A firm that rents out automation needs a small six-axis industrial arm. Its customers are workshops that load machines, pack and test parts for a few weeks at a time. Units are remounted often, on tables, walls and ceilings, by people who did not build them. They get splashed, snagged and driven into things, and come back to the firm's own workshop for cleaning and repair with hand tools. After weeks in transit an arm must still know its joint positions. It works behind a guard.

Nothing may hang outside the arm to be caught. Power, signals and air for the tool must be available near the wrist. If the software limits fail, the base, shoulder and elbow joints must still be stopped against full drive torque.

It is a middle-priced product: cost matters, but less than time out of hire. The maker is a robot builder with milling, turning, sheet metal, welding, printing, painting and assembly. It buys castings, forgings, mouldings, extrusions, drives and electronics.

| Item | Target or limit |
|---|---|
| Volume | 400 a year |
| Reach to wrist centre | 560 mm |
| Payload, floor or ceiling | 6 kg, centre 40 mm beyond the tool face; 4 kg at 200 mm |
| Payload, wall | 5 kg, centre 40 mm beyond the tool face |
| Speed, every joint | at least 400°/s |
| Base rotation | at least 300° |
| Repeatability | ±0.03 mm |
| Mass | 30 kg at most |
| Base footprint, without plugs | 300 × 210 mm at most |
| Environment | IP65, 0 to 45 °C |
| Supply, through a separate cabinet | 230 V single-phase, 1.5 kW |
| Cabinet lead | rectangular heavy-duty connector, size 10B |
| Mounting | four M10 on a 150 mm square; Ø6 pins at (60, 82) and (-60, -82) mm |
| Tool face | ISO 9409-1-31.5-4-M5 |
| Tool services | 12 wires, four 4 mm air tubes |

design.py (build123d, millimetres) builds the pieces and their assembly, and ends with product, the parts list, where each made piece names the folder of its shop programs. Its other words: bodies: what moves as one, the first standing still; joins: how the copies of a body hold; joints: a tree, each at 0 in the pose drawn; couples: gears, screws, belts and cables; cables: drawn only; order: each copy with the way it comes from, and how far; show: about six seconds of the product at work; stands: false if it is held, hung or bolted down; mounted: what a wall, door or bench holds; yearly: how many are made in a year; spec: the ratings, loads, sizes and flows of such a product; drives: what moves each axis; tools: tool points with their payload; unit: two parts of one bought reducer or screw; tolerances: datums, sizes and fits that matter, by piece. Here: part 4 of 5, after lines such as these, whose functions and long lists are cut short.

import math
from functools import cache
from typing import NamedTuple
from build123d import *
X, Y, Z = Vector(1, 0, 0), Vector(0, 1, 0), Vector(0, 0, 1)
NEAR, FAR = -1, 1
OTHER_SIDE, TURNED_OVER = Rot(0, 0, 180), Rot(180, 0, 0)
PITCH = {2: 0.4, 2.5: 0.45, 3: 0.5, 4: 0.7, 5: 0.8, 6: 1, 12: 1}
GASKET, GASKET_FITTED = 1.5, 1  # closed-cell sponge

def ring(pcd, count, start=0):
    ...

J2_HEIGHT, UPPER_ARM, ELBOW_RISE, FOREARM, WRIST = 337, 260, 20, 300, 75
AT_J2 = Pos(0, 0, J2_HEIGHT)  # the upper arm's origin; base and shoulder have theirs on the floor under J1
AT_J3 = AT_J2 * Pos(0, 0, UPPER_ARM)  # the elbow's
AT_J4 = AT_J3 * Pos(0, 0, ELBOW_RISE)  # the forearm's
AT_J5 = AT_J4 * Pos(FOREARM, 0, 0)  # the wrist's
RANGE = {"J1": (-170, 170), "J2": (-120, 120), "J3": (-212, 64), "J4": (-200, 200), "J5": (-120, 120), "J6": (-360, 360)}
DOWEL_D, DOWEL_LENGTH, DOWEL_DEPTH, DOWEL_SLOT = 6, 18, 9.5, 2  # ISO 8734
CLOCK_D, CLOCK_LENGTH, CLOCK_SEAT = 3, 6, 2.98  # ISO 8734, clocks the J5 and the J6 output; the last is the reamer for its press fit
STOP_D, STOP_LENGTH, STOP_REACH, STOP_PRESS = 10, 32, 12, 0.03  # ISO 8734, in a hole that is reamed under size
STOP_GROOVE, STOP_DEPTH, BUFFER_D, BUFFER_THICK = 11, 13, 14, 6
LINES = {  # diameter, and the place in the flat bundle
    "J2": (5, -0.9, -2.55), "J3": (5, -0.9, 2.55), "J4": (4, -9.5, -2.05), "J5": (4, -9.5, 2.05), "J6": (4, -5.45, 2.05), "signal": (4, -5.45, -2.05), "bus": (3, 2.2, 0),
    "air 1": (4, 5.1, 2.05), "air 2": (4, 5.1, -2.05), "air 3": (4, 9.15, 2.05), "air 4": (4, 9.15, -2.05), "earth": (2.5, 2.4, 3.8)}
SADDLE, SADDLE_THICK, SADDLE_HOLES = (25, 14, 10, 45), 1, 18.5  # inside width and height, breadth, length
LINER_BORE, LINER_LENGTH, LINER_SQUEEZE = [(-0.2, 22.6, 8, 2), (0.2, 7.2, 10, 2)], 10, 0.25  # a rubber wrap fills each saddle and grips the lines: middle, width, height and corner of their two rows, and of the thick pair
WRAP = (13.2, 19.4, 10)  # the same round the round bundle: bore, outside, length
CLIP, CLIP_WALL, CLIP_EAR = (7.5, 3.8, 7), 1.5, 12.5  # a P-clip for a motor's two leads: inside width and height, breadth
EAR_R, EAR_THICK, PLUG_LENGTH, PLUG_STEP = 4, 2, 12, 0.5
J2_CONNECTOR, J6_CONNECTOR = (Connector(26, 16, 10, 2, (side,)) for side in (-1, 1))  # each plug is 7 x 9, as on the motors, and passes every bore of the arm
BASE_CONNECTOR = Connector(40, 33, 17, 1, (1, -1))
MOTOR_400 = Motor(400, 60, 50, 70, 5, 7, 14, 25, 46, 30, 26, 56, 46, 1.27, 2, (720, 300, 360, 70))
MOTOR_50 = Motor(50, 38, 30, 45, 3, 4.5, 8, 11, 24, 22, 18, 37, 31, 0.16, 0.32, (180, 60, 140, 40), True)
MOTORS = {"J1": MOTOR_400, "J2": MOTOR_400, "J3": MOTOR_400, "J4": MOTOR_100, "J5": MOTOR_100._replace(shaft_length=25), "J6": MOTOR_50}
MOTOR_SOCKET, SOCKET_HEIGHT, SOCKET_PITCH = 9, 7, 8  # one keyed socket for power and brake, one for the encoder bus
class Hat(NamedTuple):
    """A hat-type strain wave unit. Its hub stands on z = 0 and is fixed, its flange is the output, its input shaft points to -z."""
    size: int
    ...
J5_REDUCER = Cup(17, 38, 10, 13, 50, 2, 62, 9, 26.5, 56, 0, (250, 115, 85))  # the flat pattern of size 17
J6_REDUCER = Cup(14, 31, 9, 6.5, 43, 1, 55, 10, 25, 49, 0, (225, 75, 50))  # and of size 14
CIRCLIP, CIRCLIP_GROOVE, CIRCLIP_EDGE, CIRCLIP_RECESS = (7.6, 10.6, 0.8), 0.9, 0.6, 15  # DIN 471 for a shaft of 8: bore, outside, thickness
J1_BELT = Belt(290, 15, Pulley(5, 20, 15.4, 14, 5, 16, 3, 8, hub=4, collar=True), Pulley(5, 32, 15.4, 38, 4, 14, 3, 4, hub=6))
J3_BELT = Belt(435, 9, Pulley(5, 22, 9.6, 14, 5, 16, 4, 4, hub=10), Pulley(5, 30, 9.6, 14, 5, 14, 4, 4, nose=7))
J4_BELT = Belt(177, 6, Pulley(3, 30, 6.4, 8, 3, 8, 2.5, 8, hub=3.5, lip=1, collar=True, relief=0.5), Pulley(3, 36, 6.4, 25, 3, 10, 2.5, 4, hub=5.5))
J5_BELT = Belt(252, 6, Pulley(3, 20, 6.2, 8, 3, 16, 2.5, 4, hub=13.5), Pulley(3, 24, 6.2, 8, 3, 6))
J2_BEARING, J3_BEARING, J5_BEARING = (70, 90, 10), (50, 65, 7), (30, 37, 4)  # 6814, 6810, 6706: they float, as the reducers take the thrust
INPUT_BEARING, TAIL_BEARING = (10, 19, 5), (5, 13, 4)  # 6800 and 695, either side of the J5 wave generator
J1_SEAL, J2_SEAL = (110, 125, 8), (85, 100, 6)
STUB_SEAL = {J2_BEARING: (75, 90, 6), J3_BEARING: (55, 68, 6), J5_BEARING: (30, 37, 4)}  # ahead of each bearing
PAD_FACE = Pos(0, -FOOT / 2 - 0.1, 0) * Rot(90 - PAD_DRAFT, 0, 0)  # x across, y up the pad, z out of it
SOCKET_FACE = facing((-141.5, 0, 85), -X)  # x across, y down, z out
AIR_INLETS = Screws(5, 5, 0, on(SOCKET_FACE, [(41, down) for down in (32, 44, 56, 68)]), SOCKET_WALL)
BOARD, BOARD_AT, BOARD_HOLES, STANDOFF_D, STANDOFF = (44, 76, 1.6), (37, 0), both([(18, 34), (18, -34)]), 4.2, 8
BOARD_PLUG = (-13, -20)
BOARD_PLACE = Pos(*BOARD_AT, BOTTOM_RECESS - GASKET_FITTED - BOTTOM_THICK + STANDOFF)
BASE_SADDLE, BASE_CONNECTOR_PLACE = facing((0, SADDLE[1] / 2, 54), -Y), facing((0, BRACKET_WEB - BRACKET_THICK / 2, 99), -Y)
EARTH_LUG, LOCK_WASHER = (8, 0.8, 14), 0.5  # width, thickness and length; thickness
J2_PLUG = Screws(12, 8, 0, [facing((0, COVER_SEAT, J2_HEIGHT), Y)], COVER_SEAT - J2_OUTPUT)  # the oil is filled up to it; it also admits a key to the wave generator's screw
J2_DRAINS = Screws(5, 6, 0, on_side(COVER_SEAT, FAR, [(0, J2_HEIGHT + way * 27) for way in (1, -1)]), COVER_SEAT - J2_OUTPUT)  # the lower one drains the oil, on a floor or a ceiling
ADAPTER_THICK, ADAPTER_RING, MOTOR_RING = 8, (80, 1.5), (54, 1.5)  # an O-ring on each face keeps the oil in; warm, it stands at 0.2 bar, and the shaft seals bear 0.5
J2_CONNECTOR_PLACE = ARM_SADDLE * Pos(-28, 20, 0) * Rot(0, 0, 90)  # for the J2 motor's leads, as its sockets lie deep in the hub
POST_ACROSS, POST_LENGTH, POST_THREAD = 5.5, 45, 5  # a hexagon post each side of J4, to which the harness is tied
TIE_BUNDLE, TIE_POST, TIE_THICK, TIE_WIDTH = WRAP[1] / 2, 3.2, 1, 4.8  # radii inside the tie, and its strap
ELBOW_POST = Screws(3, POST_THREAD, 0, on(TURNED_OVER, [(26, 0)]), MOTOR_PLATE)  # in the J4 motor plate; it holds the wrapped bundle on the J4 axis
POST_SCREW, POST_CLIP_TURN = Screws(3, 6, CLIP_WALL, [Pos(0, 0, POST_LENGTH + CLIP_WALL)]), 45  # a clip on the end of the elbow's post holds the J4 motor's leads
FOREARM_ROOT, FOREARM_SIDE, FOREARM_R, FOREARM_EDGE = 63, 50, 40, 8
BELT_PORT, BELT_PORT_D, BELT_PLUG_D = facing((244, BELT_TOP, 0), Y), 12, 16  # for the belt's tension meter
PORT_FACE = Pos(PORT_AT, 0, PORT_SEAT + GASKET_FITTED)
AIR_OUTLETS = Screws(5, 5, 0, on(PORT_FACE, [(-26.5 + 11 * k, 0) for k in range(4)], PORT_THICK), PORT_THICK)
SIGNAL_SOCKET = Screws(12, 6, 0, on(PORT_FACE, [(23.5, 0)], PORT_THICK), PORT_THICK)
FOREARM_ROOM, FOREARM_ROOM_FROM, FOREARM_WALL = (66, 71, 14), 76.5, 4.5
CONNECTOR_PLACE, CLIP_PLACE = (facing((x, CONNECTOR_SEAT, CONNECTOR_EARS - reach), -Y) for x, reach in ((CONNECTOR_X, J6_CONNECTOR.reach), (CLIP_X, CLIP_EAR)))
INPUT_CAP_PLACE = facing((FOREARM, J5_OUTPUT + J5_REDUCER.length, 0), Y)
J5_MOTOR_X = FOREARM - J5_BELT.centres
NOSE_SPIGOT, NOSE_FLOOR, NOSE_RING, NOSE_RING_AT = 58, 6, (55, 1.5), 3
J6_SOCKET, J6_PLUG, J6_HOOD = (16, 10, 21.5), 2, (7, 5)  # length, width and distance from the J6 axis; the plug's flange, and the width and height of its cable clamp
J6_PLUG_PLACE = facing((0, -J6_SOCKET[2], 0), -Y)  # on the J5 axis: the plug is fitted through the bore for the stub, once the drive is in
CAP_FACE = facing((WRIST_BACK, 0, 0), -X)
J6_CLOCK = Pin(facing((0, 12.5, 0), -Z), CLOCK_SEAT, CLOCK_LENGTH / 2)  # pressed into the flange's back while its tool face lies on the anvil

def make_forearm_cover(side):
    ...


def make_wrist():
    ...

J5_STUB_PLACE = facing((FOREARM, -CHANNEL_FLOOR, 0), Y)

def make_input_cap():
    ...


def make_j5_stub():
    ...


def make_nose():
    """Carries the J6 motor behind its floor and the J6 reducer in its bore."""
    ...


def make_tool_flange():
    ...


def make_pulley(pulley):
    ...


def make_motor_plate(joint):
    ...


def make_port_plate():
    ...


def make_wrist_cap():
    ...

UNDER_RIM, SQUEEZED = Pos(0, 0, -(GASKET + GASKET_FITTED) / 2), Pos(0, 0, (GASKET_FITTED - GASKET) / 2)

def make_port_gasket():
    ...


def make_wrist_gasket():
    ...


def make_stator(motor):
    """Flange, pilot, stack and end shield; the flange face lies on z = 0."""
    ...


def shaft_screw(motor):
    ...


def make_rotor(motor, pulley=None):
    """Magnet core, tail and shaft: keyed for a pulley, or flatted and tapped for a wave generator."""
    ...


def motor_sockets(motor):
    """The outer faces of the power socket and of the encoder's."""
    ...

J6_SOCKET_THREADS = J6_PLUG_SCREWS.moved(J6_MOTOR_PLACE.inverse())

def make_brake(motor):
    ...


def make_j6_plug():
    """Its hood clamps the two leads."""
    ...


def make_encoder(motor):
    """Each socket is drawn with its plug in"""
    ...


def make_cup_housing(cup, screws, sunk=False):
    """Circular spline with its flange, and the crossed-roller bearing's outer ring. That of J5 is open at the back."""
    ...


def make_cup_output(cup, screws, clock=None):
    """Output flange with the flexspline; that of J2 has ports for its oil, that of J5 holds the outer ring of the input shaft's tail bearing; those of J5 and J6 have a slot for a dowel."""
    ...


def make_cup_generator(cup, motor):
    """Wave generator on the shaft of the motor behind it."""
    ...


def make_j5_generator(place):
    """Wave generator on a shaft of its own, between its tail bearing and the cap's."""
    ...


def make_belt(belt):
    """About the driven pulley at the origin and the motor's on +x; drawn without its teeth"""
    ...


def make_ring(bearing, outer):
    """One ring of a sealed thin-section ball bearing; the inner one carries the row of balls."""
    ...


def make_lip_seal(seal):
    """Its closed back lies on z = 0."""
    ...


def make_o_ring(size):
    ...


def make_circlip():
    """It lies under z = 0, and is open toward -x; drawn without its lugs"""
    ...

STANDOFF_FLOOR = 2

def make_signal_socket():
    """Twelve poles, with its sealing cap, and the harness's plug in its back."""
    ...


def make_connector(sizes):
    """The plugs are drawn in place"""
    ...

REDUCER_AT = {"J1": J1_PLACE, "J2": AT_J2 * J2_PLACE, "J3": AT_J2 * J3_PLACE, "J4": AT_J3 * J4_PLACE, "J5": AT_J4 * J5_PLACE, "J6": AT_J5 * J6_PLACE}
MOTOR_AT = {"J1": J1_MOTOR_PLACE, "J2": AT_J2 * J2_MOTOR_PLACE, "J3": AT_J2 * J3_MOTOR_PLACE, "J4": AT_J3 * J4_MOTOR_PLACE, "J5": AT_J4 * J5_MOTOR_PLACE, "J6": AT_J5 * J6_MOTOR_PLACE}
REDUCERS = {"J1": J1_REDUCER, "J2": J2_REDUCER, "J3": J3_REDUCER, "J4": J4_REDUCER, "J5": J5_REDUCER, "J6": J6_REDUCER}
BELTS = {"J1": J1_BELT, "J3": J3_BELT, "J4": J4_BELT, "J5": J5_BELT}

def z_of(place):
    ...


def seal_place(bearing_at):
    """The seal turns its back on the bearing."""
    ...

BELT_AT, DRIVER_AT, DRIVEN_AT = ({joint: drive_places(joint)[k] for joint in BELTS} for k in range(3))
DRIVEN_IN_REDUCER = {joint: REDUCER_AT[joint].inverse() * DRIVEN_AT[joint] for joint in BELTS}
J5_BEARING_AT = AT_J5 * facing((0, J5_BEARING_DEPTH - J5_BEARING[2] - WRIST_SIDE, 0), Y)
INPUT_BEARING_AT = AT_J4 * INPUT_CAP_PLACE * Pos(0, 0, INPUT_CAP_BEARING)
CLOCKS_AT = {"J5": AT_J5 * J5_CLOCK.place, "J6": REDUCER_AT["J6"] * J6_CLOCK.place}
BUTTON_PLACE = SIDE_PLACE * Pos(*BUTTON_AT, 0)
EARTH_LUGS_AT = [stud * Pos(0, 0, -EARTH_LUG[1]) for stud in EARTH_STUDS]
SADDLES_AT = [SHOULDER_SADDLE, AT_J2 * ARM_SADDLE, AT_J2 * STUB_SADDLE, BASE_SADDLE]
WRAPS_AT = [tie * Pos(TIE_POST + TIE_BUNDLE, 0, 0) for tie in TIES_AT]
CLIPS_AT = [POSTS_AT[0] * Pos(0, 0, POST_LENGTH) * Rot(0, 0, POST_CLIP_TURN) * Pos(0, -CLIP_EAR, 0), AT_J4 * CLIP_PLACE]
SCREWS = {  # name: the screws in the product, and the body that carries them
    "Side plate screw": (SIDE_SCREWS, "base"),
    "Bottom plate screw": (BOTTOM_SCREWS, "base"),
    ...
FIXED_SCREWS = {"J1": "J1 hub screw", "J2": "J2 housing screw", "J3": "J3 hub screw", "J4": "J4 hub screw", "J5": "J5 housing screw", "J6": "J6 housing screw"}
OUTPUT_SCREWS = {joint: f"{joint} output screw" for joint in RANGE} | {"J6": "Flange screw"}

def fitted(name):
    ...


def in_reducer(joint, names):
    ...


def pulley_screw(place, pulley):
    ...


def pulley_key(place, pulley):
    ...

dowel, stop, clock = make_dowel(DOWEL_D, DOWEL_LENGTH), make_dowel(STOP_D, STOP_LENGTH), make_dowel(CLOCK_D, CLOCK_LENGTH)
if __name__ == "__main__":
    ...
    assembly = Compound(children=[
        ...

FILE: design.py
        AT_J4 * TURNED_OVER * make_forearm_cover(NEAR),  # Forearm cable cover-1
        AT_J4 * PORT_FACE * UNDER_RIM * make_port_gasket(),  # Port gasket-1
        AT_J4 * PORT_FACE * make_port_plate(),  # Port plate-1
        AT_J4 * SIGNAL_SOCKET.seats[0] * make_signal_socket(),  # Signal socket-1
        AT_J4 * CONNECTOR_PLACE * make_connector(J6_CONNECTOR),  # J6 connector-1
        REDUCER_AT["J5"] * make_cup_housing(J5_REDUCER, in_reducer("J5", FIXED_SCREWS)._replace(sunk=False)),  # J5 circular spline-1
        REDUCER_AT["J5"] * make_cup_output(J5_REDUCER, in_reducer("J5", OUTPUT_SCREWS), REDUCER_AT["J5"].inverse() * CLOCKS_AT["J5"]),  # J5 flexspline-1
        REDUCER_AT["J5"] * make_j5_generator(DRIVEN_IN_REDUCER["J5"]),  # J5 wave generator-1
        AT_J4 * INPUT_CAP_PLACE * make_input_cap(),  # J5 input cap-1
        INPUT_BEARING_AT * make_ring(INPUT_BEARING, False),  # J5 input bearing inner ring-1
        INPUT_BEARING_AT * make_ring(INPUT_BEARING, True),  # J5 input bearing outer ring-1
        MOTOR_AT["J5"] * make_motor_plate("J5"),  # J5 motor plate-1
        AT_J4 * J5_STUB_PLACE * make_j5_stub(),  # J5 bearing stub-1
        J5_BEARING_AT * make_ring(J5_BEARING, False),  # J5 bearing inner ring-1
        J5_BEARING_AT * make_ring(J5_BEARING, True),  # J5 bearing outer ring-1
        seal_place(J5_BEARING_AT) * make_lip_seal(STUB_SEAL[J5_BEARING]),  # J5 stub seal-1

        AT_J5 * make_wrist(),  # Wrist housing-1
        AT_J5 * CAP_FACE * SQUEEZED * make_wrist_gasket(),  # Wrist gasket-1
        AT_J5 * CAP_FACE * Pos(0, 0, GASKET_FITTED) * make_wrist_cap(),  # Wrist cap-1
        MOTOR_AT["J6"] * make_nose(),  # Wrist nose-1
        MOTOR_AT["J6"] * Pos(0, 0, NOSE_RING_AT) * make_o_ring(NOSE_RING),  # Nose O-ring-1
        REDUCER_AT["J6"] * make_cup_housing(J6_REDUCER, in_reducer("J6", FIXED_SCREWS), True),  # J6 circular spline-1
        REDUCER_AT["J6"] * make_cup_output(J6_REDUCER, in_reducer("J6", OUTPUT_SCREWS), J6_CLOCK.place),  # J6 flexspline-1
        REDUCER_AT["J6"] * make_cup_generator(J6_REDUCER, MOTOR_50),  # J6 wave generator-1
        *[place * Pos(0, 0, -CLOCK_LENGTH / 2) * clock for place in CLOCKS_AT.values()],  # Output dowel
        REDUCER_AT["J6"] * make_tool_flange(),  # Tool flange-1

        MOTOR_AT["J1"] * make_stator(MOTORS["J1"]),  # J1 motor stator-1
        MOTOR_AT["J1"] * make_rotor(MOTORS["J1"], J1_BELT.driver),  # J1 motor rotor-1
        MOTOR_AT["J1"] * make_brake(MOTORS["J1"]),  # J1 brake-1
        MOTOR_AT["J1"] * make_encoder(MOTORS["J1"]),  # J1 encoder-1
        DRIVER_AT["J1"] * make_pulley(J1_BELT.driver),  # J1 motor pulley-1
        pulley_key(DRIVER_AT["J1"], J1_BELT.driver),  # J1 motor key-1
        pulley_screw(DRIVER_AT["J1"], J1_BELT.driver),  # J1 motor set screw, thread lock-1
        DRIVEN_AT["J1"] * make_pulley(J1_BELT.driven),  # J1 reducer pulley-1
        pulley_key(DRIVEN_AT["J1"], J1_BELT.driven),  # J1 reducer key-1
        pulley_screw(DRIVEN_AT["J1"], J1_BELT.driven),  # J1 reducer set screw, thread lock-1
        BELT_AT["J1"] * make_belt(J1_BELT),  # J1 belt-1
        MOTOR_AT["J2"] * make_stator(MOTORS["J2"]),  # J2 motor stator-1
        MOTOR_AT["J2"] * make_rotor(MOTORS["J2"]),  # J2 motor rotor-1
        MOTOR_AT["J2"] * make_brake(MOTORS["J2"]),  # J2 brake-1
        MOTOR_AT["J2"] * make_encoder(MOTORS["J2"]),  # J2 encoder-1
        MOTOR_AT["J3"] * make_stator(MOTORS["J3"]),  # J3 motor stator-1
        MOTOR_AT["J3"] * make_rotor(MOTORS["J3"], J3_BELT.driver),  # J3 motor rotor-1
        MOTOR_AT["J3"] * make_brake(MOTORS["J3"]),  # J3 brake-1
        MOTOR_AT["J3"] * make_encoder(MOTORS["J3"]),  # J3 encoder-1
        DRIVER_AT["J3"] * make_pulley(J3_BELT.driver),  # J3 motor pulley-1
        pulley_key(DRIVER_AT["J3"], J3_BELT.driver),  # J3 motor key-1
        pulley_screw(DRIVER_AT["J3"], J3_BELT.driver),  # J3 motor set screw, thread lock-1
        DRIVEN_AT["J3"] * make_pulley(J3_BELT.driven),  # J3 reducer pulley-1
        pulley_key(DRIVEN_AT["J3"], J3_BELT.driven),  # J3 reducer key-1
        pulley_screw(DRIVEN_AT["J3"], J3_BELT.driven),  # J3 reducer set screw, thread lock-1
        BELT_AT["J3"] * make_belt(J3_BELT),  # J3 belt-1
        MOTOR_AT["J4"] * make_stator(MOTORS["J4"]),  # J4 motor stator-1
        MOTOR_AT["J4"] * make_rotor(MOTORS["J4"], J4_BELT.driver),  # J4 motor rotor-1
        MOTOR_AT["J4"] * make_brake(MOTORS["J4"]),  # J4 brake-1
        MOTOR_AT["J4"] * make_encoder(MOTORS["J4"]),  # J4 encoder-1
        DRIVER_AT["J4"] * make_pulley(J4_BELT.driver),  # J4 motor pulley-1
        pulley_key(DRIVER_AT["J4"], J4_BELT.driver),  # J4 motor key-1
        pulley_screw(DRIVER_AT["J4"], J4_BELT.driver),  # J4 motor set screw, thread lock-1
        DRIVEN_AT["J4"] * make_pulley(J4_BELT.driven),  # J4 reducer pulley-1
        pulley_key(DRIVEN_AT["J4"], J4_BELT.driven),  # J4 reducer key-1
        pulley_screw(DRIVEN_AT["J4"], J4_BELT.driven),  # J4 reducer set screw, thread lock-1
        BELT_AT["J4"] * make_belt(J4_BELT),  # J4 belt-1
        MOTOR_AT["J5"] * make_stator(MOTORS["J5"]),  # J5 motor stator-1
        MOTOR_AT["J5"] * make_rotor(MOTORS["J5"], J5_BELT.driver),  # J5 motor rotor-1
        MOTOR_AT["J5"] * make_brake(MOTORS["J5"]),  # J5 brake-1
        MOTOR_AT["J5"] * make_encoder(MOTORS["J5"]),  # J5 encoder-1
        DRIVER_AT["J5"] * make_pulley(J5_BELT.driver),  # J5 motor pulley-1
        pulley_key(DRIVER_AT["J5"], J5_BELT.driver),  # J5 motor key-1
        pulley_screw(DRIVER_AT["J5"], J5_BELT.driver),  # J5 motor set screw, thread lock-1
        DRIVEN_AT["J5"] * make_pulley(J5_BELT.driven),  # J5 reducer pulley-1
        pulley_key(DRIVEN_AT["J5"], J5_BELT.driven),  # J5 reducer key-1
        DRIVEN_AT["J5"] * make_circlip(),  # J5 reducer circlip-1
        BELT_AT["J5"] * make_belt(J5_BELT),  # J5 belt-1
        MOTOR_AT["J6"] * make_stator(MOTORS["J6"]),  # J6 motor stator-1
        MOTOR_AT["J6"] * make_rotor(MOTORS["J6"]),  # J6 motor rotor-1
        MOTOR_AT["J6"] * make_brake(MOTORS["J6"]),  # J6 brake-1
        MOTOR_AT["J6"] * make_encoder(MOTORS["J6"]),  # J6 encoder-1
        AT_J5 * J6_PLUG_PLACE * make_j6_plug(),  # J6 plug-1

        *fitted("Side plate screw"),  # Side plate screw
        *fitted("Bottom plate screw"),  # Bottom plate screw
        *fitted("Socket screw"),  # Socket screw
        *fitted("Earth screw"),  # Earth screw
        *fitted("Earth stud"),  # Earth stud
        *fitted("Board screw"),  # Board screw
        *fitted("Bracket screw"),  # Bracket screw
        *fitted("Base saddle screw"),  # Base saddle screw
        *fitted("Base connector screw"),  # Base connector screw
        *fitted("J1 hub screw"),  # J1 hub screw
        *fitted("J1 plate screw"),  # J1 plate screw
        *fitted("J1 motor screw"),  # J1 motor screw
        *fitted("J1 output screw"),  # J1 output screw
        *fitted("J2 output screw"),  # J2 output screw
        *fitted("Shoulder bolt"),  # Shoulder bolt
        *fitted("Shoulder cover screw"),  # Shoulder cover screw
        *fitted("Shoulder saddle screw"),  # Shoulder saddle screw
        *fitted("Shoulder earth stud"),  # Shoulder earth stud
        *fitted("Stop dog screw"),  # Stop dog screw
        *fitted("J2 housing screw"),  # J2 housing screw
        *fitted("J2 motor screw"),  # J2 motor screw
        *fitted("J2 shaft screw, thread lock"),  # J2 shaft screw, thread lock
        *fitted("J3 hub screw"),  # J3 hub screw
        *fitted("J3 plate screw"),  # J3 plate screw
        *fitted("J3 motor screw"),  # J3 motor screw
        *fitted("Upper arm bolt"),  # Upper arm bolt
        *fitted("Upper arm cover screw"),  # Upper arm cover screw
        *fitted("Upper arm saddle screw"),  # Upper arm saddle screw
        *fitted("Stub saddle screw"),  # Stub saddle screw
        *fitted("J2 connector screw"),  # J2 connector screw
        *fitted("J3 output screw"),  # J3 output screw
        *fitted("J4 hub screw"),  # J4 hub screw
        *fitted("J4 plate screw"),  # J4 plate screw
        *fitted("J4 motor screw"),  # J4 motor screw
        *fitted("Elbow clip screw"),  # Elbow clip screw
        *fitted("Elbow cover screw"),  # Elbow cover screw
        *fitted("J4 output screw"),  # J4 output screw
        *fitted("J5 housing screw"),  # J5 housing screw
        *fitted("J5 stub screw"),  # J5 stub screw
        *fitted("J5 plate screw"),  # J5 plate screw
        *fitted("J5 motor screw"),  # J5 motor screw
        *fitted("Port plate screw"),  # Port plate screw
        *fitted("Forearm cover screw"),  # Forearm cover screw
        *fitted("Belt cover tip screw"),  # Belt cover tip screw
        *fitted("Connector screw"),  # Connector screw
        *fitted("Clip screw"),  # Clip screw
        *fitted("J5 output screw"),  # J5 output screw
        *fitted("Wrist cap screw"),  # Wrist cap screw
        *fitted("Nose screw"),  # Nose screw
        *fitted("J6 motor screw"),  # J6 motor screw
        *fitted("J6 plug screw"),  # J6 plug screw
        *fitted("J6 housing screw"),  # J6 housing screw
        *fitted("J6 shaft screw, thread lock"),  # J6 shaft screw, thread lock
        *fitted("Flange screw"),  # Flange screw
    ])


# ---- The harness. Its leads are loose 600 V ETFE cores in thin greased sleeves, laid side by side so that they twist as a bundle.
FLAT = {line: at for line, (_, *at) in LINES.items()}
ROUND = dict(zip(("signal", "air 1", "air 2", "air 3", "air 4", "J5", "bus", "J6"), [(0, 0), *ring(9.2, 7, 103)]))  # the round bundle, from the elbow on
ROUND_J2 = {  # round the J2 motor: degrees and radius beside its encoder, in two layers, and degrees at its brake
    "J5": (-24, 26.8, -38), "J4": (-19, 29.3, -30), "J6": (-14, 25.4, -23), "signal": (-10, 29.3, -15), "J3": (-3, 27.2, -7), "J2": (6, 28.6, 2),
    "air 1": (13, 25.6, 11), "bus": (14, 29.6, 17), "air 2": (21, 29.3, 23), "air 3": (23, 26.6, 30), "air 4": (28, 29.3, 37)}
J2_BOW = (23.5, 0.25)  # how far a line of the J2 loop bows out, and how much further for each mm that it lies off the middle
INLET = SOCKET_FACE.position.X - 6
POWER, ENCODER, BUS_SHEATH = 0, 1, "#6a3d9a plastic"  # violet, as for a data bus; green is kept for earth
BASE_SADDLE_AT, SHOULDER_SADDLE_AT, STUB_SADDLE_AT, ARM_SADDLE_AT = (SADDLES_AT[k] for k in (3, 0, 2, 1))


def point(body, at, way, place=Location()):
    return [body, [round(v, 2) for v in (place * Pos(Vector(at))).position], [round(v, 3) for v in (place * Pos(Vector(way).normalized())).position - place.position]]


def away(body, at, way):
    return [body, at, [-v for v in way]]


def bundle(line, body, at, way, across=X, place=Location(), layout=FLAT):
    """The line's point where the bundle passes at."""
    way = Vector(way).normalized()
    across = (Vector(across) - way * way.dot(Vector(across))).normalized()
    return point(body, Vector(at) + across * layout[line][0] + way.cross(across) * layout[line][1], way, place)


def plug(joint, socket, side=Z, shift=0):
    """Where a lead enters a motor's socket: on its face, or on a flank."""
    at = X * shift if side == Z else side * MOTOR_SOCKET / 2 - Z * (3 + shift)
    return point(MOTOR_ON[joint], at, -side, MOTOR_AT[joint] * motor_sockets(MOTORS[joint])[socket])


def through_saddle(line, body, saddle):
    return [bundle(line, body, (0, way * LINER_LENGTH / 2, SADDLE[1] / 2), Y, X, saddle) for way in (-1, 1)]


def through_clip(socket, body, clip):
    return [point(body, (way * CLIP[2] / 2, (-1.7, 2)[socket], CLIP_WALL + CLIP[1] / 2), X, clip) for way in (-1, 1)]


def base_connector(line, end):
    return bundle(line, "base", (end * BASE_CONNECTOR.length / 2, -3, BASE_CONNECTOR.height / 2), X, -Y, BASE_CONNECTOR_PLACE)


def j2_connector(socket, end):
    """Where a lead enters it: the harness's at the end +1, the motor's at -1."""
    return point("upper arm", (end * J2_CONNECTOR.length / 2, (4, -4)[socket], J2_CONNECTOR.height / 2), X * -end, AT_J2 * J2_CONNECTOR_PLACE)


def j6_connector(socket, end):
    return point("forearm", (end * J6_CONNECTOR.length / 2, (-4, 4)[socket], J6_CONNECTOR.height / 2), X * -end, AT_J4 * CONNECTOR_PLACE)


def from_socket(line):
    """From the base's rear wall, round the J1 motor, to the base connector."""
    return [*[bundle(line, "base", at, way, -Z) for at, way in (((INLET, 18, 84), X), ((-112, 32, 83), (1, 0.7, 0)), ((-75, 40, 83), X))], base_connector(line, -1)]


def in_base(line):
    """A lead from the base connector, or a tube from its union, to the saddle under J1."""
    if line.startswith("air"):
        start = [point("base", (0, 0, -11), -Z, AIR_INLETS.seats[4 - int(line[-1])]), bundle(line, "base", (-75, 40, 38), X, (0, 0.3, -1)), bundle(line, "base", (-24, 41, 26), X, Y)]
    else:
        start = [base_connector(line, 1), bundle(line, "base", (42, 37, 72), -Z, -X), bundle(line, "base", (20, 42, 45), (-0.85, 0, -0.5), (-0.3, -0.8, 0.4))]
    return [*start, bundle(line, "base", (0, 21, 28), -Y), *through_saddle(line, "base", BASE_SADDLE_AT)]


def up_j1(line):
    return [*in_base(line), bundle(line, "base", (0, 0, 100), Z), bundle(line, "shoulder", (0, 0, 184), Z), bundle(line, "shoulder", (0, -27, 210), -Y), bundle(line, "shoulder", (0, -44, 211), (0, -1, 0.1))]


def j2_loop(line):
    """Between the shoulder's saddle and the stub's. With the arm upright its slack bows out to the line's own side; at each end of J2 it curls round the stub's saddle."""
    (x, y), thick = FLAT[line], LINES[line][0] > 4
    way, aside = math.copysign(1, y if thick else x), Vector(x, 0 if thick else y)  # the thick pair parts, one to each side
    out = way * (J2_BOW[0] + J2_BOW[1] * abs(x))
    bow = [((out / 2, -87, 289.5), (1.8 * way, -0.3, 1)), ((out, -88.1, 308), Z), ((out / 2, -86.5, 323.5), (-3.8 * way, 0.8, 1))]
    rise = bundle(line, "shoulder", (0, -80.8, 272), (0, -0.5, 1))
    return [*through_saddle(line, "shoulder", SHOULDER_SADDLE_AT), rise, *[point("shoulder", aside + at, along) for at, along in bow], *through_saddle(line, "upper arm", STUB_SADDLE_AT)]


def past_j2(line):
    """Inward between the J2 encoder and the stub, and out over the brake."""
    (first_angle, radius, last_angle), d = ROUND_J2[line], LINES[line][0]
    near, far = (Z.rotate(Axis.Y, angle) for angle in (first_angle, last_angle))
    return [point("upper arm", near * radius - Y * 68, Y + (far - near) * 0.6, AT_J2), point("upper arm", far * (MOTOR_400.brake_d + d + 1.6) / 2 - Y * 48, Y + far * 0.45, AT_J2)]


def to_upper_arm(line):
    return [*up_j1(line), bundle(line, "shoulder", (0, -72, 236), (0, -0.6, 1)), *j2_loop(line), *past_j2(line)]

def to_arm_saddle(line):
    below = [bundle(line, "upper arm", at, way, X, AT_J2) for at, way in (((-24, -57, 112), (0, -0.7, 1)), ((-23, -73.5, 146), (0, -0.1, 1)))]
    return [*below, *through_saddle(line, "upper arm", ARM_SADDLE_AT)]


def up_hub(line):
    return bundle(line, "upper arm", (-4, -33, 62), (-0.35, -0.15, 1), X, AT_J2)


def up_arm(line):
    above = [bundle(line, "upper arm", at, way, X, AT_J2) for at, way in (((-3, -82, 232), (0.1, 0, 1)), ((0, -62, 258), (0, 1, 0.2)))]
    return [*to_arm_saddle(line), *above, bundle(line, "elbow", (-5, -45, 4), (-0.65, 1, 0.3), X, AT_J3)]


def to_elbow(line):
    return [*to_upper_arm(line), up_hub(line), *up_arm(line)]


def through_j4(line):
    """On the axis from the elbow's tie to the J5 motor, in a loop back to the forearm's tie."""
    held = [bundle(line, "elbow", WRAPS_AT[0].position - X * WRAP[2] / 2, X, Y, layout=ROUND), bundle(line, "forearm", WRAPS_AT[1].position + X * WRAP[2] / 2, -X, (0.1, -0.1, -1), layout=ROUND)]
    ahead = [((FOREARM_ROOM_FROM + 2, 0, 0), X, Y), ((158, 2, 2.5), X, Y), ((176, -10, -11), (0, -1, -1.1), (1, 0.6, -0.55)), ((158, -22.5, -25), -X, (0.1, -0.1, -1))]
    behind = [((104, -21, -23.5), -X, (0.1, -0.1, -1)), ((85, -20, -5), Z, (-1, -0.1, 0)), ((104, -19, 13), X, (0, -0.1, 1))]
    return [held[0], bundle(line, "elbow", (20, 0, ELBOW_RISE), X, Y, AT_J3, ROUND), *[bundle(line, "forearm", *row, AT_J4, ROUND) for row in ahead], held[1], *[bundle(line, "forearm", *row, AT_J4, ROUND) for row in behind]]


def to_forearm(line):
    return [*to_elbow(line), bundle(line, "elbow", (-22.5, -17.5, 15), (0, 1, 0.4), -X, AT_J3, ROUND), *through_j4(line)]


def j6_lead(socket):
    """From the plug on the J5 axis, along the cheek and under the J5 encoder, in a loop back to the clip and the connector."""
    z = (1.7, -2)[socket]
    run = [((286, -43.6, z), -X), ((258, -42, z), -X), ((J5_MOTOR_X, -41, z - 22), -X), ((128, -39.5, z - 22), -X), ((110 + z, -39, -3.5), Z)]
    return [point("wrist", (0, z, J6_PLUG + J6_HOOD[1]), Z, AT_J5 * J6_PLUG_PLACE), *[point("forearm", at, way, AT_J4) for at, way in run], *through_clip(socket, "forearm", CLIPS_AT[1]), j6_connector(socket, -1)]


def cable(d, finish, *through):
    return {"d": d, "finish": finish, "through": list(through)}


def route(body, place, *rows):
    return [point(body, at, way, place) for at, way in rows]


LINKS = ["base", "shoulder", "upper arm", "elbow", "forearm", "wrist", "flange"]
CARRIER = dict(zip(RANGE, LINKS))
MOVED = dict(zip(RANGE, LINKS[1:]))
MOTOR_ON = CARRIER | {"J2": "upper arm"}

# Supply, all from the cabinet through the main socket:
#   motor phases   six servo drivers on 230 V; peak 8.4 A for J1 to J3, 2.7 A for J4 and J5, 1.8 A for J6; 18 contacts in the two 12-pole modules (250 V 10 A)
#   brakes         24 V from the drivers' brake outputs, 0.3 A each; the release button closes the cabinet's release input; 14 contacts of the 36-pole module (32 V 4 A)
#   encoders       one screened bus of 5 V 0.6 A, a serial pair and the battery feed, chained from J1 to J6; 5 contacts; 3.6 V, 0.4 mA from the battery board, whose lead joins it behind the socket
#   tool           twelve wires, 24 V, 1 A, to the signal socket; 12 contacts; four air tubes, 6 bar, to the unions beside it
#   earth          from the socket's frame to a stud on the base and one on the shoulder; each link beyond has a motor, and its earth core
# Each motor's lead has six cores: phases and earth of 0.5 mm2 (J1 to J3) or 0.25 mm2, and the brake's pair.
# The drivers trip on overload. The two-channel stop circuit is in the cabinet: it takes torque off the drivers and lets the brakes close.
# The lines are clamped at each side of J1 to J5, so that no plug or barb takes their pull:
#   J1   twists 240 mm between two saddles
#   J2   bends a loop of 99 to 103 mm between two saddles that are 78 apart; the ends of its range need 96 to 101
#   J3   twists 180 mm between the upper arm's saddle and the elbow's tie, or the clip of the J4 motor's leads
#   J4   twists 250 mm between two ties: 0.8 % of shear in a core, 2.8 % in a tube
#   J5   twists 240 mm of the J6 motor's two leads, between their plug and a clip; they are a spare of their own
# Each twisted run has 5 mm of slack, which isn't drawn
# The arm's harness unplugs at the base connector, which frees the J1 belt. Its other plugs pass the J2 stub and the J4 sleeve one by one, and the tubes pull off their barbs.
CABLES = [
    cable(5, "orange rubber", point("base", (INLET, -22, 85), X), point("base", (-118, -28, 61), (0.2, -0.1, -1)), plug("J1", POWER, -X)),
    *[cable(LINES[line][0], finish, *from_socket(line)) for line, finish in (*[(joint, "orange rubber") for joint in ("J2", "J3", "J4", "J5", "J6")], ("signal", "grey rubber"), ("earth", "green plastic"))],
    cable(5, "orange rubber", *to_upper_arm("J2"), up_hub("J2"), *to_arm_saddle("J2"), *route("upper arm", AT_J2, ((-23.5, -86, 199), (0, -0.1, 1)), ((-39, -80, 215.5), (-1, 0.5, 0))), j2_connector(POWER, 1)),
    cable(5, "orange rubber", away(*plug("J2", POWER, X)), *route("upper arm", AT_J2, ((-27, -39, 28), (-0.1, 0.5, 1)), ((-37, -42, 80), (-0.2, -0.3, 1)), ((-41, -66, 122), (-0.2, -0.5, 1))), j2_connector(POWER, -1)),
    cable(5, "orange rubber", *to_upper_arm("J3"), point("upper arm", (-9, -33, 42), (-0.2, 0.8, 1), AT_J2), plug("J3", POWER)),
    cable(4, "orange rubber", *to_elbow("J4"), point("elbow", (-25, -27, 7.7), (-1, 0.75, 0.05), AT_J3), *through_clip(POWER, "elbow", CLIPS_AT[0]), point("elbow", (-45, 17.5, 11), (-0.4, 0.1, -1), AT_J3), plug("J4", POWER, -X)),
    cable(4, "orange rubber", *to_forearm("J5"), plug("J5", POWER)),
    cable(4, "orange rubber", *to_forearm("J6"), *route("forearm", AT_J4, ((177, -14, 20), X), ((191, -27, 15), (0, -1, -0.45))), j6_connector(POWER, 1)),
    cable(4, "orange rubber", *j6_lead(POWER)),
    cable(3, BUS_SHEATH, point("base", (INLET, -14, 78), X), point("base", (-124, -22, 52), (0.1, -0.1, -1)), plug("J1", ENCODER, -X)),
    cable(3, BUS_SHEATH, away(*plug("J1", ENCODER, X)), *route("base", Location(), ((-44, -12, 36), (0.2, 0.7, 1)), ((-41, 24, 80), (0.2, 0.7, 0.8))), base_connector("bus", -1)),
    cable(3, BUS_SHEATH, *to_upper_arm("bus"), up_hub("J3"), *to_arm_saddle("J3"), *route("upper arm", AT_J2, ((-23, -84, 200), (0, -0.2, 1)), ((-35, -81, 212), (-1, 0.6, 0))), j2_connector(ENCODER, 1)),
    cable(3, BUS_SHEATH, away(*plug("J2", ENCODER, -X, 1.5)), *route("upper arm", AT_J2, ((-24, -49, -18), (0, 1, -0.5)), ((-33, -31, -6), (-0.3, 0.2, 1)), ((-38, -38, 70), (0, -0.2, 1)), ((-39, -61, 120), (-0.1, -0.5, 1))), j2_connector(ENCODER, -1)),
    cable(3, BUS_SHEATH, away(*plug("J2", ENCODER, -X, -1.5)), *route("upper arm", AT_J2, ((-23, -49, -22), (0, 1, -0.5)), ((-33, -28, -8), (-0.3, 0.2, 1)), ((-31, -22, 40), (0.2, 0, 1))), plug("J3", ENCODER)),
    cable(3, BUS_SHEATH, away(*plug("J3", ENCODER, -X)), point("upper arm", (-7, -37, 86), (-0.1, -1, 0.4), AT_J2), *up_arm("bus"), point("elbow", (-22, -25, 4), (-1, 0.6, 0.05), AT_J3), *through_clip(ENCODER, "elbow", CLIPS_AT[0]),
          point("elbow", (-52, 15, 9), (-0.4, 0.2, -1), AT_J3), plug("J4", ENCODER, -X)),
    cable(3, BUS_SHEATH, away(*plug("J4", ENCODER)), point("elbow", (-44, 2, 13), (1, 0.15, 0.15), AT_J3), *through_j4("bus"), point("forearm", (150, -33, -1), (1, -0.25, -0.15), AT_J4), plug("J5", ENCODER)),
    cable(3, BUS_SHEATH, away(*plug("J5", ENCODER, X)), j6_connector(ENCODER, 1)),
    cable(3, BUS_SHEATH, *j6_lead(ENCODER)),
    cable(4, "grey rubber", *to_forearm("signal"), point("forearm", (166, -6, 14), (1, 0.3, 0.1), AT_J4), point("forearm", (0, 0, -PLUG_LENGTH), Z, AT_J4 * SIGNAL_SOCKET.seats[0])),
    *[cable(4, "blue plastic", *to_forearm(f"air {line}"), point("forearm", (0, 0, -11), Z, AT_J4 * seat)) for line, seat in zip((1, 2, 3, 4), AIR_OUTLETS.seats)],
    cable(3, "black rubber", point("base", (INLET, -6, 78), X), point("base", (-120, -38, 80), (0.7, -0.5, 0)), point("base", (-50, -42, 60), (1, 0, -0.4)), point("base", (10, -25, 40), (1, 0.3, -0.3)), point("base", (*BOARD_PLUG, BOARD[2]), -Z, BOARD_PLACE)),
    cable(3, "black rubber", point("base", (INLET, -6, 92), X), point("base", (-120, -38, 92), (0.7, -0.5, 0)), point("base", (-40, -42, 94), X), point("base", (0, -50, 103), X), point("base", (0, 0, -14), Z, BUTTON_PLACE)),
    cable(2.5, "green plastic", point("base", (INLET, -14, 97), X), point("base", (-120, -44, 98), (0.8, -0.3, 0)), point("base", (-55, -46, 99), X), point("base", (-EARTH_LUG[2], 0, 2.3), X, EARTH_LUGS_AT[0])),
    cable(2.5, "green plastic", *up_j1("earth"), point("shoulder", (13, -65, 218), (0.4, -1, 0.5)), point("shoulder", (-EARTH_LUG[2], 0, 2.3), X, EARTH_LUGS_AT[1]))]

# ---- The product
AXES = {"J1": (Location(), Z), "J2": (AT_J2, Y), "J3": (AT_J3, Y), "J4": (AT_J4 * Pos(FOREARM_ROOT, 0, 0), X), "J5": (AT_J5, Y), "J6": (REDUCER_AT["J6"], X)}
RATIO = {"J1": 50, "J2": 80, "J3": 50, "J4": 50, "J5": 50, "J6": 50}
# Rated torque is the lesser of the motor's, through gearing of 70 to 75 %, and the reducer's limit on average; the drivers limit the current to the reducer's repeated peak.
# At top speed the motors make 6000 turns a minute, that of J6 6700; the J2 reducer, which takes that speed directly, runs in oil.
# Load diagram: 6 kg with its centre up to 40 mm beyond the flange, 4 kg up to 200 mm; on a wall 5 kg.
RATINGS = {"J1": (72, 127, 450), "J2": (76, 178, 450), "J3": (44, 73, 525), "J4": (14, 40, 600), "J5": (13, 23, 600), "J6": (4.8, 12, 800)}  # N m rated and peak, degrees a second
WHITE = "#e4e5e3 paint"
MOTOR_LOOKS = [("steel C45", "black paint"), ("steel C45", "steel"), ("steel C45", "dark grey paint"), ("PA6-GF30", "black plastic")]  # one material for each part of a unit


def made(folder, material, finish=WHITE, **more):
    return {"folder": folder, "material": material, "finish": finish, **more}


def bought(name, material, finish, grams, **more):
    return {"bought": name, "material": material, "finish": finish, "grams": grams, **more}


def threads(screws):
    ends = [[list((seat * Pos(0, 0, -screws.grip - depth)).position) for depth in (0, screws.thread)] for seat in screws.seats]
    return [{"male": False, "d": screws.d, "pitch": PITCH[screws.d], "from": a, "to": b} for a, b in ends]


def male(d, length, pitch=None):
    return [{"male": True, "d": d, "pitch": pitch or PITCH[d], "from": [0, 0, 0], "to": [0, 0, -length]}]


def motor_parts(joint):
    return [f"{joint} {part}-1" for part in ("motor stator", "motor rotor", "brake", "encoder")]


def reducer_parts(joint):
    return [f"{joint} {part}-1" for part in ("circular spline", "flexspline", "wave generator")]


def bearing_parts(name):
    return [f"{name} bearing inner ring-1", f"{name} bearing outer ring-1"]


def pulley_parts(joint, which):
    pulley = BELTS[joint].driver if which == "motor" else BELTS[joint].driven
    return [f"{joint} {which} {part}-1" for part in ("key", "pulley", "set screw, thread lock" if pulley.screw else "circlip")]


REDUCER_KINDS = {joint: "high torque, sealed" for joint in RANGE} | {"J2": "high torque, oil-filled, with drain ports", "J5": "flat, sealed, input shaft on a tail bearing", "J6": "flat, sealed"}


def joint_pieces(joint):
    motor, unit, key = MOTORS[joint], REDUCERS[joint], joint.lower()
    build = "keyed shaft" if joint in BELTS else "shaft seal" + ", flat socket" * motor.one_socket
    servo = f"{joint} AC servo motor 230 V {motor.watts} W {motor.torque} N m, {motor.frame} frame, {build}, with 24 V brake {motor.brake_torque} N m and 17-bit absolute encoder"
    gear = f"{joint} strain wave reducer size {unit.size}, ratio {RATIO[joint]}, {REDUCER_KINDS[joint]}, with crossed-roller bearing"
    hat = isinstance(unit, Hat)
    pieces = {name[:-2]: bought(servo, *look, grams) for name, look, grams in zip(motor_parts(joint), MOTOR_LOOKS, motor.grams)}
    pieces |= {name[:-2]: bought(gear, "alloy steel 42CrMo4", finish, grams) for name, finish, grams in zip(reducer_parts(joint), ("blackened steel", "steel", "steel"), unit.grams)}
    pieces[f"{joint} circular spline" if hat else f"{joint} flexspline"]["threads"] = threads(in_reducer(joint, FIXED_SCREWS if hat else OUTPUT_SCREWS))
    if joint not in BELTS:
        pieces[f"{joint} motor rotor"]["threads"] = threads(shaft_screw(motor))
        if motor.one_socket:
            pieces[f"{joint} brake"]["threads"] = threads(J6_SOCKET_THREADS)
        return pieces
    belt = BELTS[joint]
    for which, pulley in (("motor", belt.driver), ("reducer", belt.driven)):
        pieces |= {
            f"{joint} {which} pulley": made(f"{key}_{which}_pulley", "aluminium 6061-T6", "aluminium"),
            f"{joint} {which} key": bought(f"parallel key DIN 6885 A {pulley.key} x {pulley.key} x {pulley.key_length}", "steel C45", "steel", round(0.0073 * pulley.key ** 2 * pulley.key_length, 1)),
            pulley_parts(joint, which)[-1][:-2]: {"bought": f"ISO4026 M{pulley.screw}x{pulley.screw_length}"} if pulley.screw else bought(f"circlip DIN 471 {pulley.bore} x {CIRCLIP[2]}", "spring steel", "blackened steel", 0.2)}
    return pieces | {
        f"{joint} belt": bought(f"toothed belt HTD {belt.length}-{belt.driver.pitch}M-{belt.width}, {belt.driver.pitch} mm pitch", "rubber CR", "black rubber", round(belt.length * belt.width * belt.driver.pitch / 1250)),
        f"{joint} motor plate": made(f"{key}_motor_plate", "mild steel S235", "zinc steel")}


def bearing_pieces(name, number, sizes, grams):
    bearing = f"sealed ball bearing {number}-2RS {sizes[0]} x {sizes[1]} x {sizes[2]}"
    return {copy[:-2]: bought(bearing, "bearing steel 100Cr6", "steel", share * grams) for copy, share in zip(bearing_parts(name), (0.4, 0.6))}


def shaft_seal(sizes, grams):
    return bought(f"radial shaft seal {sizes[0]} x {sizes[1]} x {sizes[2]}", "rubber NBR", "black rubber", grams)


def dowel_pin(d, length, material="bearing steel 100Cr6", finish="steel"):
    return bought(f"hardened dowel pin ISO 8734 {d} m6 x {length}", material, finish, round(0.0061 * d * d * length, 1))


def folder_of(name):
    return name.lower().replace(" ", "_")


# The castings are heat treated to T6 before they are machined; the steps leave that out
CASTINGS = ["Base", "Shoulder", "Shoulder cheek", "Shoulder cover", "Upper arm", "Upper arm cheek", "Upper arm belt cover", "Upper arm cable cover", "Elbow housing", "Elbow cover", "Forearm", "Forearm belt cover", "Forearm cable cover", "Wrist housing"]
GASKETS = ["Side gasket", "Socket gasket", "Bottom gasket", "Shoulder gasket", "Upper arm gasket", "Elbow gasket", "Forearm belt gasket", "Forearm cable gasket", "Port gasket", "Wrist gasket"]
PIECES = {
    **{name: made(folder_of(name), "aluminium A356") for name in CASTINGS},
    **{name: made(folder_of(name), "foam", "light grey rubber") for name in GASKETS},
    **{name: made(folder_of(name), "aluminium 5052-H32") for name in ("Side plate", "Bottom plate", "Port plate", "Wrist cap")},
    **{name: made(folder_of(name), "steel DC01", "zinc steel") for name in ("Harness bracket", "Harness saddle")},
    **{name: made(folder_of(name), "acetal (POM)", "white plastic") for name in ("J1 cable sleeve", "J4 cable sleeve")},
    **{name: made(folder_of(name), "aluminium 6061-T6", "aluminium") for name in ("J2 motor adapter", "J5 input cap", "J2 bearing guard")},
    **{name: made(folder_of(name), "steel C45", "blackened steel") for name in ("J2 bearing stub", "J3 bearing stub", "J5 bearing stub", "Stop dog")},
    "Wrist nose": made("wrist_nose", "aluminium 6061-T6"),
    "Tool flange": made("tool_flange", "stainless steel 303", "stainless steel"),
    "Battery board": made("battery_board", "FR4", "green plastic"),
    **{name: piece for joint in RANGE for name, piece in joint_pieces(joint).items()},
    **bearing_pieces("J2", 6814, J2_BEARING, 135), **bearing_pieces("J3", 6810, J3_BEARING, 52), **bearing_pieces("J5", 6706, J5_BEARING, 8), **bearing_pieces("J5 input", 6800, INPUT_BEARING, 5),
    "J1 lip seal": shaft_seal(J1_SEAL, 32), "J2 lip seal": shaft_seal(J2_SEAL, 18),
    "J2 stub seal": shaft_seal(STUB_SEAL[J2_BEARING], 9), "J3 stub seal": shaft_seal(STUB_SEAL[J3_BEARING], 7), "J5 stub seal": shaft_seal(STUB_SEAL[J5_BEARING], 2.5),
    "J2 O-ring": {"bought": f"ORING {ADAPTER_RING[0]}x{ADAPTER_RING[1]}"},
    "J2 motor O-ring": {"bought": f"ORING {MOTOR_RING[0]}x{MOTOR_RING[1]}"},
    "Nose O-ring": {"bought": f"ORING {NOSE_RING[0]}x{NOSE_RING[1]}"},
    "Dowel": dowel_pin(DOWEL_D, DOWEL_LENGTH), "Stop pin": dowel_pin(STOP_D, STOP_LENGTH, "stainless steel 420", "stainless steel"), "Output dowel": dowel_pin(CLOCK_D, CLOCK_LENGTH),
    "Standoff": bought(f"blind self-clinching standoff M3 x {STANDOFF}", "stainless steel 303", "stainless steel", 0.5,
                       threads=[{"male": False, "d": 3, "pitch": PITCH[3], "from": [0, 0, STANDOFF], "to": [0, 0, STANDOFF_FLOOR]}]),
    "Buffer": bought(f"urethane buffer {BUFFER_D} x {BUFFER_THICK}, 90 Shore A", "TPU", "black rubber", 1.1),
    "J2 service plug": bought("oil plug M12 x 1 with sealing ring", "free-cutting steel 11SMnPb30", "zinc steel", 11, threads=male(J2_PLUG.d, J2_PLUG.length)),
    "J2 drain plug": bought("oil plug M5 with sealing ring", "free-cutting steel 11SMnPb30", "zinc steel", 1.8, threads=male(J2_DRAINS.d, J2_DRAINS.length)),
    "Belt plug": bought(f"blanking grommet for a {BELT_PORT_D} mm hole, IP67", "rubber EPDM", "light grey rubber", 0.6),
    "Air union": bought("bulkhead air union M5 with sealing ring, 4 mm tube", "stainless steel 303", "stainless steel", 3, threads=male(AIR_INLETS.d, AIR_INLETS.length)),
    "Signal socket": bought("round signal socket M12, 12 poles, 1.5 A, with cap and rear plug, IP67", "stainless steel 303", "nickel", 18, threads=male(12, 6)),
    "Vent": bought("membrane vent M12, IP67", "PA6", "light grey plastic", 3, threads=male(12, 6)),
    "Main socket": bought("heavy-duty connector socket Han 10B with three modules, 2 x 12 poles 250 V 10 A and 36 poles 32 V 4 A, and earth, IP65", "aluminium A380", WHITE, 190),
    "Brake release button": bought("panel push button 16 mm, 24 V 2 A, IP65", "PA6", "#e4e5e3 plastic", 12, threads=male(16, 14, 1)),
    "Harness tie": bought(f"cable tie {TIE_WIDTH} x 160", "PA6", "black plastic", 0.8),
    "Harness wrap": bought(f"cable wrap of rubber tape, {WRAP[2]} wide", "rubber EPDM", "black rubber", 1.8),
    "Tie post": bought(f"hexagon spacer M3 x {POST_LENGTH}, male and female", "stainless steel 303", "stainless steel", 9, threads=male(ELBOW_POST.d, POST_THREAD) + threads(POST_SCREW)),
    "Saddle liner": bought(f"cable wrap of rubber tape, {LINER_LENGTH} wide", "rubber EPDM", "black rubber", 1.3),
    "Base connector": bought("keyed wire-to-wire connector pair with mounting ears, 20 poles 250 V 10 A, 28 signal poles and a leading earth", "PBT-GF30", "black plastic", 38),
    "J2 connector": bought("wire-to-wire socket block with mounting ear and two keyed plugs, 6 poles 250 V 10 A and 6 signal poles", "PBT-GF30", "black plastic", 7),
    "J6 connector": bought("wire-to-wire socket block with mounting ear and two keyed plugs, 6 poles 250 V 3 A and 6 signal poles", "PBT-GF30", "black plastic", 6),
    "J6 plug": bought("keyed servo plug with cable clamp, screwed on, 6 poles 250 V 3 A and 6 signal poles", "PBT-GF30", "black plastic", 1.5),
    "Lead clip": bought(f"P-clip for two leads, {CLIP[0]} x {CLIP[1]}, M3", "PA6", "white plastic", 0.3),
    "Earth lug": bought("ring terminal M4, 2.5 mm2", "copper", "tin", 1),
    "Earth lock washer": bought("toothed lock washer DIN 6798 M4", "spring steel", "zinc steel", 0.13),
    "Battery cell": bought("lithium cell AA 3.6 V, in a holder for printed boards", "PA6", "black plastic", 24),
    "Button nut": bought("panel nut M16 x 1", "stainless steel 303", "nickel", 3, threads=[{**male(16, 3, 1)[0], "male": False}]),
    # Screws are of class 10.9; those in cast aluminium are tightened as 8.8, and those of covers as their lands allow
    **{name: {"bought": f"{'ISO10642' if s.sunk else 'ISO4762'} M{s.d}x{s.length}", "finish": "zinc steel"} for name, (s, _) in SCREWS.items()}}


def first(*names):
    return [f"{name}-1" for name in names]


def numbered(name, *numbers):
    return [f"{name}-{k}" for k in numbers or range(1, len(SCREWS[name][0].seats) + 1)]


BODIES = {
    "base": first("Base"),
    "shoulder": [*first("Shoulder", "Shoulder cheek", "J1 cable sleeve", "J1 flexspline", "J2 flexspline", "J2 lip seal", "J2 bearing outer ring", "J2 stub seal", "J2 bearing guard", "J2 service plug", "Harness saddle", "Saddle liner", "Stop pin", "Stop dog"),
                 *[copy for name in ("Shoulder cover", "Shoulder gasket", "Dowel", "J2 drain plug") for copy in numbered(name, 1, 2)], "Earth lock washer-2", "Earth lug-2"],
    "upper arm": [*first("Upper arm", "Upper arm cheek", "Upper arm belt cover", "Upper arm cable cover", "J2 circular spline", "J2 motor adapter", "J2 O-ring", "J2 motor O-ring", "J2 connector", "J2 bearing stub", "J2 bearing inner ring",
                         "J3 circular spline", "J3 motor plate", "J3 belt", "J3 bearing outer ring", "J3 stub seal"),
                  *numbered("Upper arm gasket", 1, 2), *numbered("Dowel", 3, 4), *numbered("Buffer", 2, 3), *numbered("Harness saddle", 2, 3), *numbered("Saddle liner", 2, 3), "Stop pin-2"],
    "elbow": [*first("Elbow housing", "Elbow cover", "Elbow gasket", "J3 flexspline", "J3 bearing stub", "J3 bearing inner ring", "J4 circular spline", "J4 motor plate", "J4 belt", "Tie post", "Harness tie", "Harness wrap", "Lead clip"), *numbered("Buffer", 4, 5)],
    "forearm": [*first("Forearm", "J4 flexspline", "J4 cable sleeve", "Port plate", "Port gasket", "Signal socket", "J5 circular spline", "J5 input cap", "J5 input bearing outer ring", "J5 motor plate", "J5 belt"),
                *first("J5 bearing stub", "J5 bearing inner ring", "J6 connector", "Forearm belt cover", "Forearm belt gasket", "Belt plug", "Forearm cable cover", "Forearm cable gasket"),
                *numbered("Air union", 5, 6, 7, 8), "Tie post-2", "Harness tie-2", "Harness wrap-2", "Lead clip-2"],
    "wrist": first("Wrist housing", "Wrist cap", "Wrist gasket", "Wrist nose", "Nose O-ring", "J5 flexspline", "Output dowel", "J5 bearing outer ring", "J5 stub seal", "J6 circular spline", "J6 plug"),
    "flange": [*first("Tool flange", "J6 flexspline"), "Output dowel-2"],
    **{f"{j} input": [f"{j} wave generator-1", *(pulley_parts(j, "reducer") if j in BELTS else first(f"{j} motor rotor"))] for j in RANGE},
    **{f"{j} rotor": [f"{j} motor rotor-1", *pulley_parts(j, "motor")] for j in BELTS}}
BODIES["J5 input"] += first("J5 input bearing inner ring")
for joint_name in RANGE:
    BODIES[MOTOR_ON[joint_name]] += first(f"{joint_name} motor stator", f"{joint_name} brake", f"{joint_name} encoder")
for screw_name, (_, body_name) in SCREWS.items():
    BODIES[body_name] += numbered(screw_name)


def hinge(name, on_body, moves, place, axis, **more):
    return {"name": name, "type": "hinge", "on": on_body, "moves": moves, "at": list(place.position), "axis": list(axis), **more}


def put(copies, way, travel=200):
    return {"put": first(copies) if isinstance(copies, str) else copies, "from": [round(v, 4) for v in Vector(way)], "travel": travel}


def screw_in(name, *numbers, travel=200):
    return put(numbered(name, *numbers), z_of(SCREWS[name][0].seats[numbers[0] - 1 if numbers else 0]), travel)


def group(name, start, *steps):
    return {"group": name, "steps": [{"put": first(start) if isinstance(start, str) else start}, *steps]}


def pulley_on(joint, which, place):
    key, pulley, keeper = pulley_parts(joint, which)
    kept = {"put": [keeper], "in_place": "opened"} if "circlip" in keeper else put([keeper], -Plane(place).x_dir, 100)
    return [put([key], Plane(place).x_dir, 10), put([pulley], z_of(place) if which == "motor" else -z_of(REDUCER_AT[joint])), kept]


def belt_drive(joint):
    """The plate goes on over the pulley, as it hides the set screw of a collar."""
    return group(f"{joint} drive", motor_parts(joint), *pulley_on(joint, "motor", DRIVER_AT[joint]), put(f"{joint} motor plate", z_of(MOTOR_AT[joint])), screw_in(f"{joint} motor screw"))


def belt_on(joint, way):
    """Where the belt lies beyond the motor, it goes on first, and the motor's pulley enters its loop."""
    drive = [put([f"@{joint} drive"], way), screw_in(f"{joint} plate screw")]
    belt = [{"put": first(f"{joint} belt"), "in_place": "wound"}]  # an endless belt, slipped over the pulleys' open ends while the motor is slid in
    return belt + drive if way.dot(z_of(MOTOR_AT[joint])) < 0 else drive + belt


def cover_on(gasket, cover, screw, way, *numbers):
    return [put([gasket], way), put([cover], way), screw_in(screw, *numbers)]


ORDER = [
    *[belt_drive(joint) for joint in BELTS],
    group("J2 drive", "J2 motor adapter", put("J2 motor O-ring", -Y), put(motor_parts("J2"), -Y), screw_in("J2 motor screw"), put("J2 O-ring", Y), put(reducer_parts("J2"), Y), screw_in("J2 shaft screw, thread lock")),
    group("flange", "Tool flange", put(["Output dowel-2"], -X)),
    group("J6 drive", "Wrist nose", put("Nose O-ring", -X), put(motor_parts("J6"), -X), screw_in("J6 motor screw"), put(reducer_parts("J6"), X), screw_in("J6 housing screw"), screw_in("J6 shaft screw, thread lock"),
          put(["@flange"], X), screw_in("Flange screw")),
    group("J5 cap", "J5 input cap", put(bearing_parts("J5 input"), -Y)),
    group("J5 gear", reducer_parts("J5"), put(["@J5 cap"], Y), *pulley_on("J5", "reducer", DRIVEN_AT["J5"])),
    group("wrist", "Wrist housing", put("Output dowel", Y), *cover_on("Wrist gasket-1", "Wrist cap-1", "Wrist cap screw", -X)),
    group("J4 gear", reducer_parts("J4"), *pulley_on("J4", "reducer", DRIVEN_AT["J4"])),
    group("forearm", "Forearm", put(["@wrist"], X), put(["@J5 gear"], Y), screw_in("J5 housing screw"), screw_in("J5 output screw"), put(["@J6 drive"], X), screw_in("Nose screw"),
          put("J6 plug", -Y), screw_in("J6 plug screw"),
          put(bearing_parts("J5"), -Y), put("J5 stub seal", -Y), put("J5 bearing stub", -Y), screw_in("J5 stub screw"), {"put": ["Tie post-2"], "path": [[40, 0, 0], [0, -100, 0]]}, *belt_on("J5", Y),
          put("J6 connector", -Y), screw_in("Connector screw"), put(["Lead clip-2"], -Y), screw_in("Clip screw"),
          *cover_on("Port gasket-1", "Port plate-1", "Port plate screw", Z), put([*numbered("Air union", 5, 6, 7, 8), "Signal socket-1"], Z),
          put("J4 cable sleeve", -X), put(["@J4 gear"], -X), screw_in("J4 output screw")),
    group("elbow", "Elbow housing", put(numbered("Buffer", 4, 5), -Y), put("J3 bearing stub", -Y), put(["@forearm"], X), screw_in("J4 hub screw"), *belt_on("J4", -X), put("Tie post", -X), put("Lead clip", -X), screw_in("Elbow clip screw"),
          put(reducer_parts("J3"), Y), screw_in("J3 output screw"), *pulley_on("J3", "reducer", DRIVEN_AT["J3"])),
    group("upper arm cheek", "Upper arm cheek", put(numbered("Buffer", 2, 3), -Y), put("J2 bearing stub", -Y), put(["Stop pin-2"], Y), put("J3 stub seal", Y)),
    group("upper arm", "Upper arm", put(["@J2 drive"], Y), screw_in("J2 housing screw"), put(["@elbow"], -Y), screw_in("J3 hub screw"), *belt_on("J3", Y),
          put(numbered("Dowel", 3, 4), -Y), put(["@upper arm cheek"], -Y), screw_in("Upper arm bolt"), put(bearing_parts("J3"), -Y), put("J2 connector", -Y), screw_in("J2 connector screw")),
    group("shoulder cheek", "Shoulder cheek", put("J2 stub seal", Y), put("Stop dog", Y), screw_in("Stop dog screw")),
    # The J2 output screws and the J3 hub screws are tightened once the bearing opposite is in, so that each reducer settles within its pilot's play
    group("arm", "Shoulder", put("J1 cable sleeve", -Z), put(reducer_parts("J1"), -Z), screw_in("J1 output screw"), *pulley_on("J1", "reducer", DRIVEN_AT["J1"]), put("Stop pin", -Z),
          put("J2 lip seal", -Y), put(["@upper arm"], -Y, 250), screw_in("J2 output screw"), put(["J2 service plug-1", *numbered("J2 drain plug", 1, 2)], Y), put(numbered("Dowel", 1, 2), -Y), put(["@shoulder cheek"], -Y), screw_in("Shoulder bolt"),
          put(bearing_parts("J2"), -Y), put("J2 bearing guard", -Y)),
    group("board", "Battery board", put("Battery cell", Z)),
    group("bottom", "Bottom plate", put(numbered("Standoff", 1, 2, 3, 4), -Z), put(["@board"], Z), screw_in("Board screw")),
    group("bracket", "Harness bracket", put("Base connector", -Y), screw_in("Base connector screw")),
    group("side", "Side plate", put("Brake release button", z_of(PAD_FACE)), put("Button nut", -z_of(PAD_FACE))),
    {"put": first("Base")}, put("J1 lip seal", Z), put("Buffer", Z), put(["@arm"], Z), screw_in("J1 hub screw"), *belt_on("J1", -Z), put(["@bracket"], -Z), screw_in("Bracket screw"),
    put("Earth lock washer", -Z), put("Earth lug", -Z), screw_in("Earth stud"),
    *cover_on("Socket gasket-1", "Main socket-1", "Socket screw", -X), put([*numbered("Air union", 1, 2, 3, 4), "Vent-1", "Earth screw-1"], -X),
    put(["Earth lock washer-2"], -Y), {"put": ["Earth lug-2"], "path": [[0, -1, 0], [-4, 0, 12], [0, -100, 0]]}, screw_in("Shoulder earth stud"),
    {"put": [*numbered("Harness wrap", 1, 2), *numbered("Saddle liner", 1, 2, 3, 4)], "in_place": "wound"}, {"put": numbered("Harness tie", 1, 2), "in_place": "tied"},
    put(numbered("Harness saddle", 1, 2, 3, 4), -Y), *[screw_in(f"{link} saddle screw") for link in ("Base", "Shoulder", "Stub", "Upper arm")],
    *cover_on("Bottom gasket-1", "@bottom", "Bottom plate screw", -Z), *cover_on("Side gasket-1", "@side", "Side plate screw", z_of(PAD_FACE)),
    *cover_on("Shoulder gasket-1", "Shoulder cover-1", "Shoulder cover screw", Y, *range(1, 6)), *cover_on("Shoulder gasket-2", "Shoulder cover-2", "Shoulder cover screw", -Y, *range(6, 11)),
    *cover_on("Upper arm gasket-1", "Upper arm belt cover-1", "Upper arm cover screw", Y, *range(1, 7)), *cover_on("Upper arm gasket-2", "Upper arm cable cover-1", "Upper arm cover screw", -Y, *range(7, 13)),
    *cover_on("Elbow gasket-1", "Elbow cover-1", "Elbow cover screw", -X),
    *cover_on("Forearm belt gasket-1", "Forearm belt cover-1", "Forearm cover screw", Y, *range(1, 5)), screw_in("Belt cover tip screw"), put("Belt plug", Y, 30),
    *cover_on("Forearm cable gasket-1", "Forearm cable cover-1", "Forearm cover screw", -Y, *range(5, 12))]


def in_line(datums, *bores):
    """Each bore's last seat is H7, and its axis lies in a zone of the diameter given with it, on the datums."""
    seats = []
    for bore, zone in bores:
        top, bottom = [0, *[step[1] for step in bore.steps]][-2:]
        seats.append({"at": [round(v, 2) for v in (bore.place * Pos(0, 0, -(top + bottom) / 2)).position], "d": bore.steps[-1][0], "size": "H7", "position": zone})
    return {"general": "ISO 2768-mK", "datums": datums, "features": seats}


def split_datums(y, way, bolts, dowels):
    """The split face, beside a bolt, the first dowel's hole, and the wall of the second's hole or slot."""
    aside = (Vector(dowels[0]) - Vector(dowels[1])).normalized().rotate(Axis.Z, 90) * DOWEL_D / 2
    holes = [dowels[0], (round(dowels[1][0] + aside.X, 2), round(dowels[1][1] + aside.Y, 2))]
    return [[bolts[0][0], y, bolts[0][1] + 5], *[[x, y + way * DOWEL_DEPTH / 2, z] for x, z in holes]]
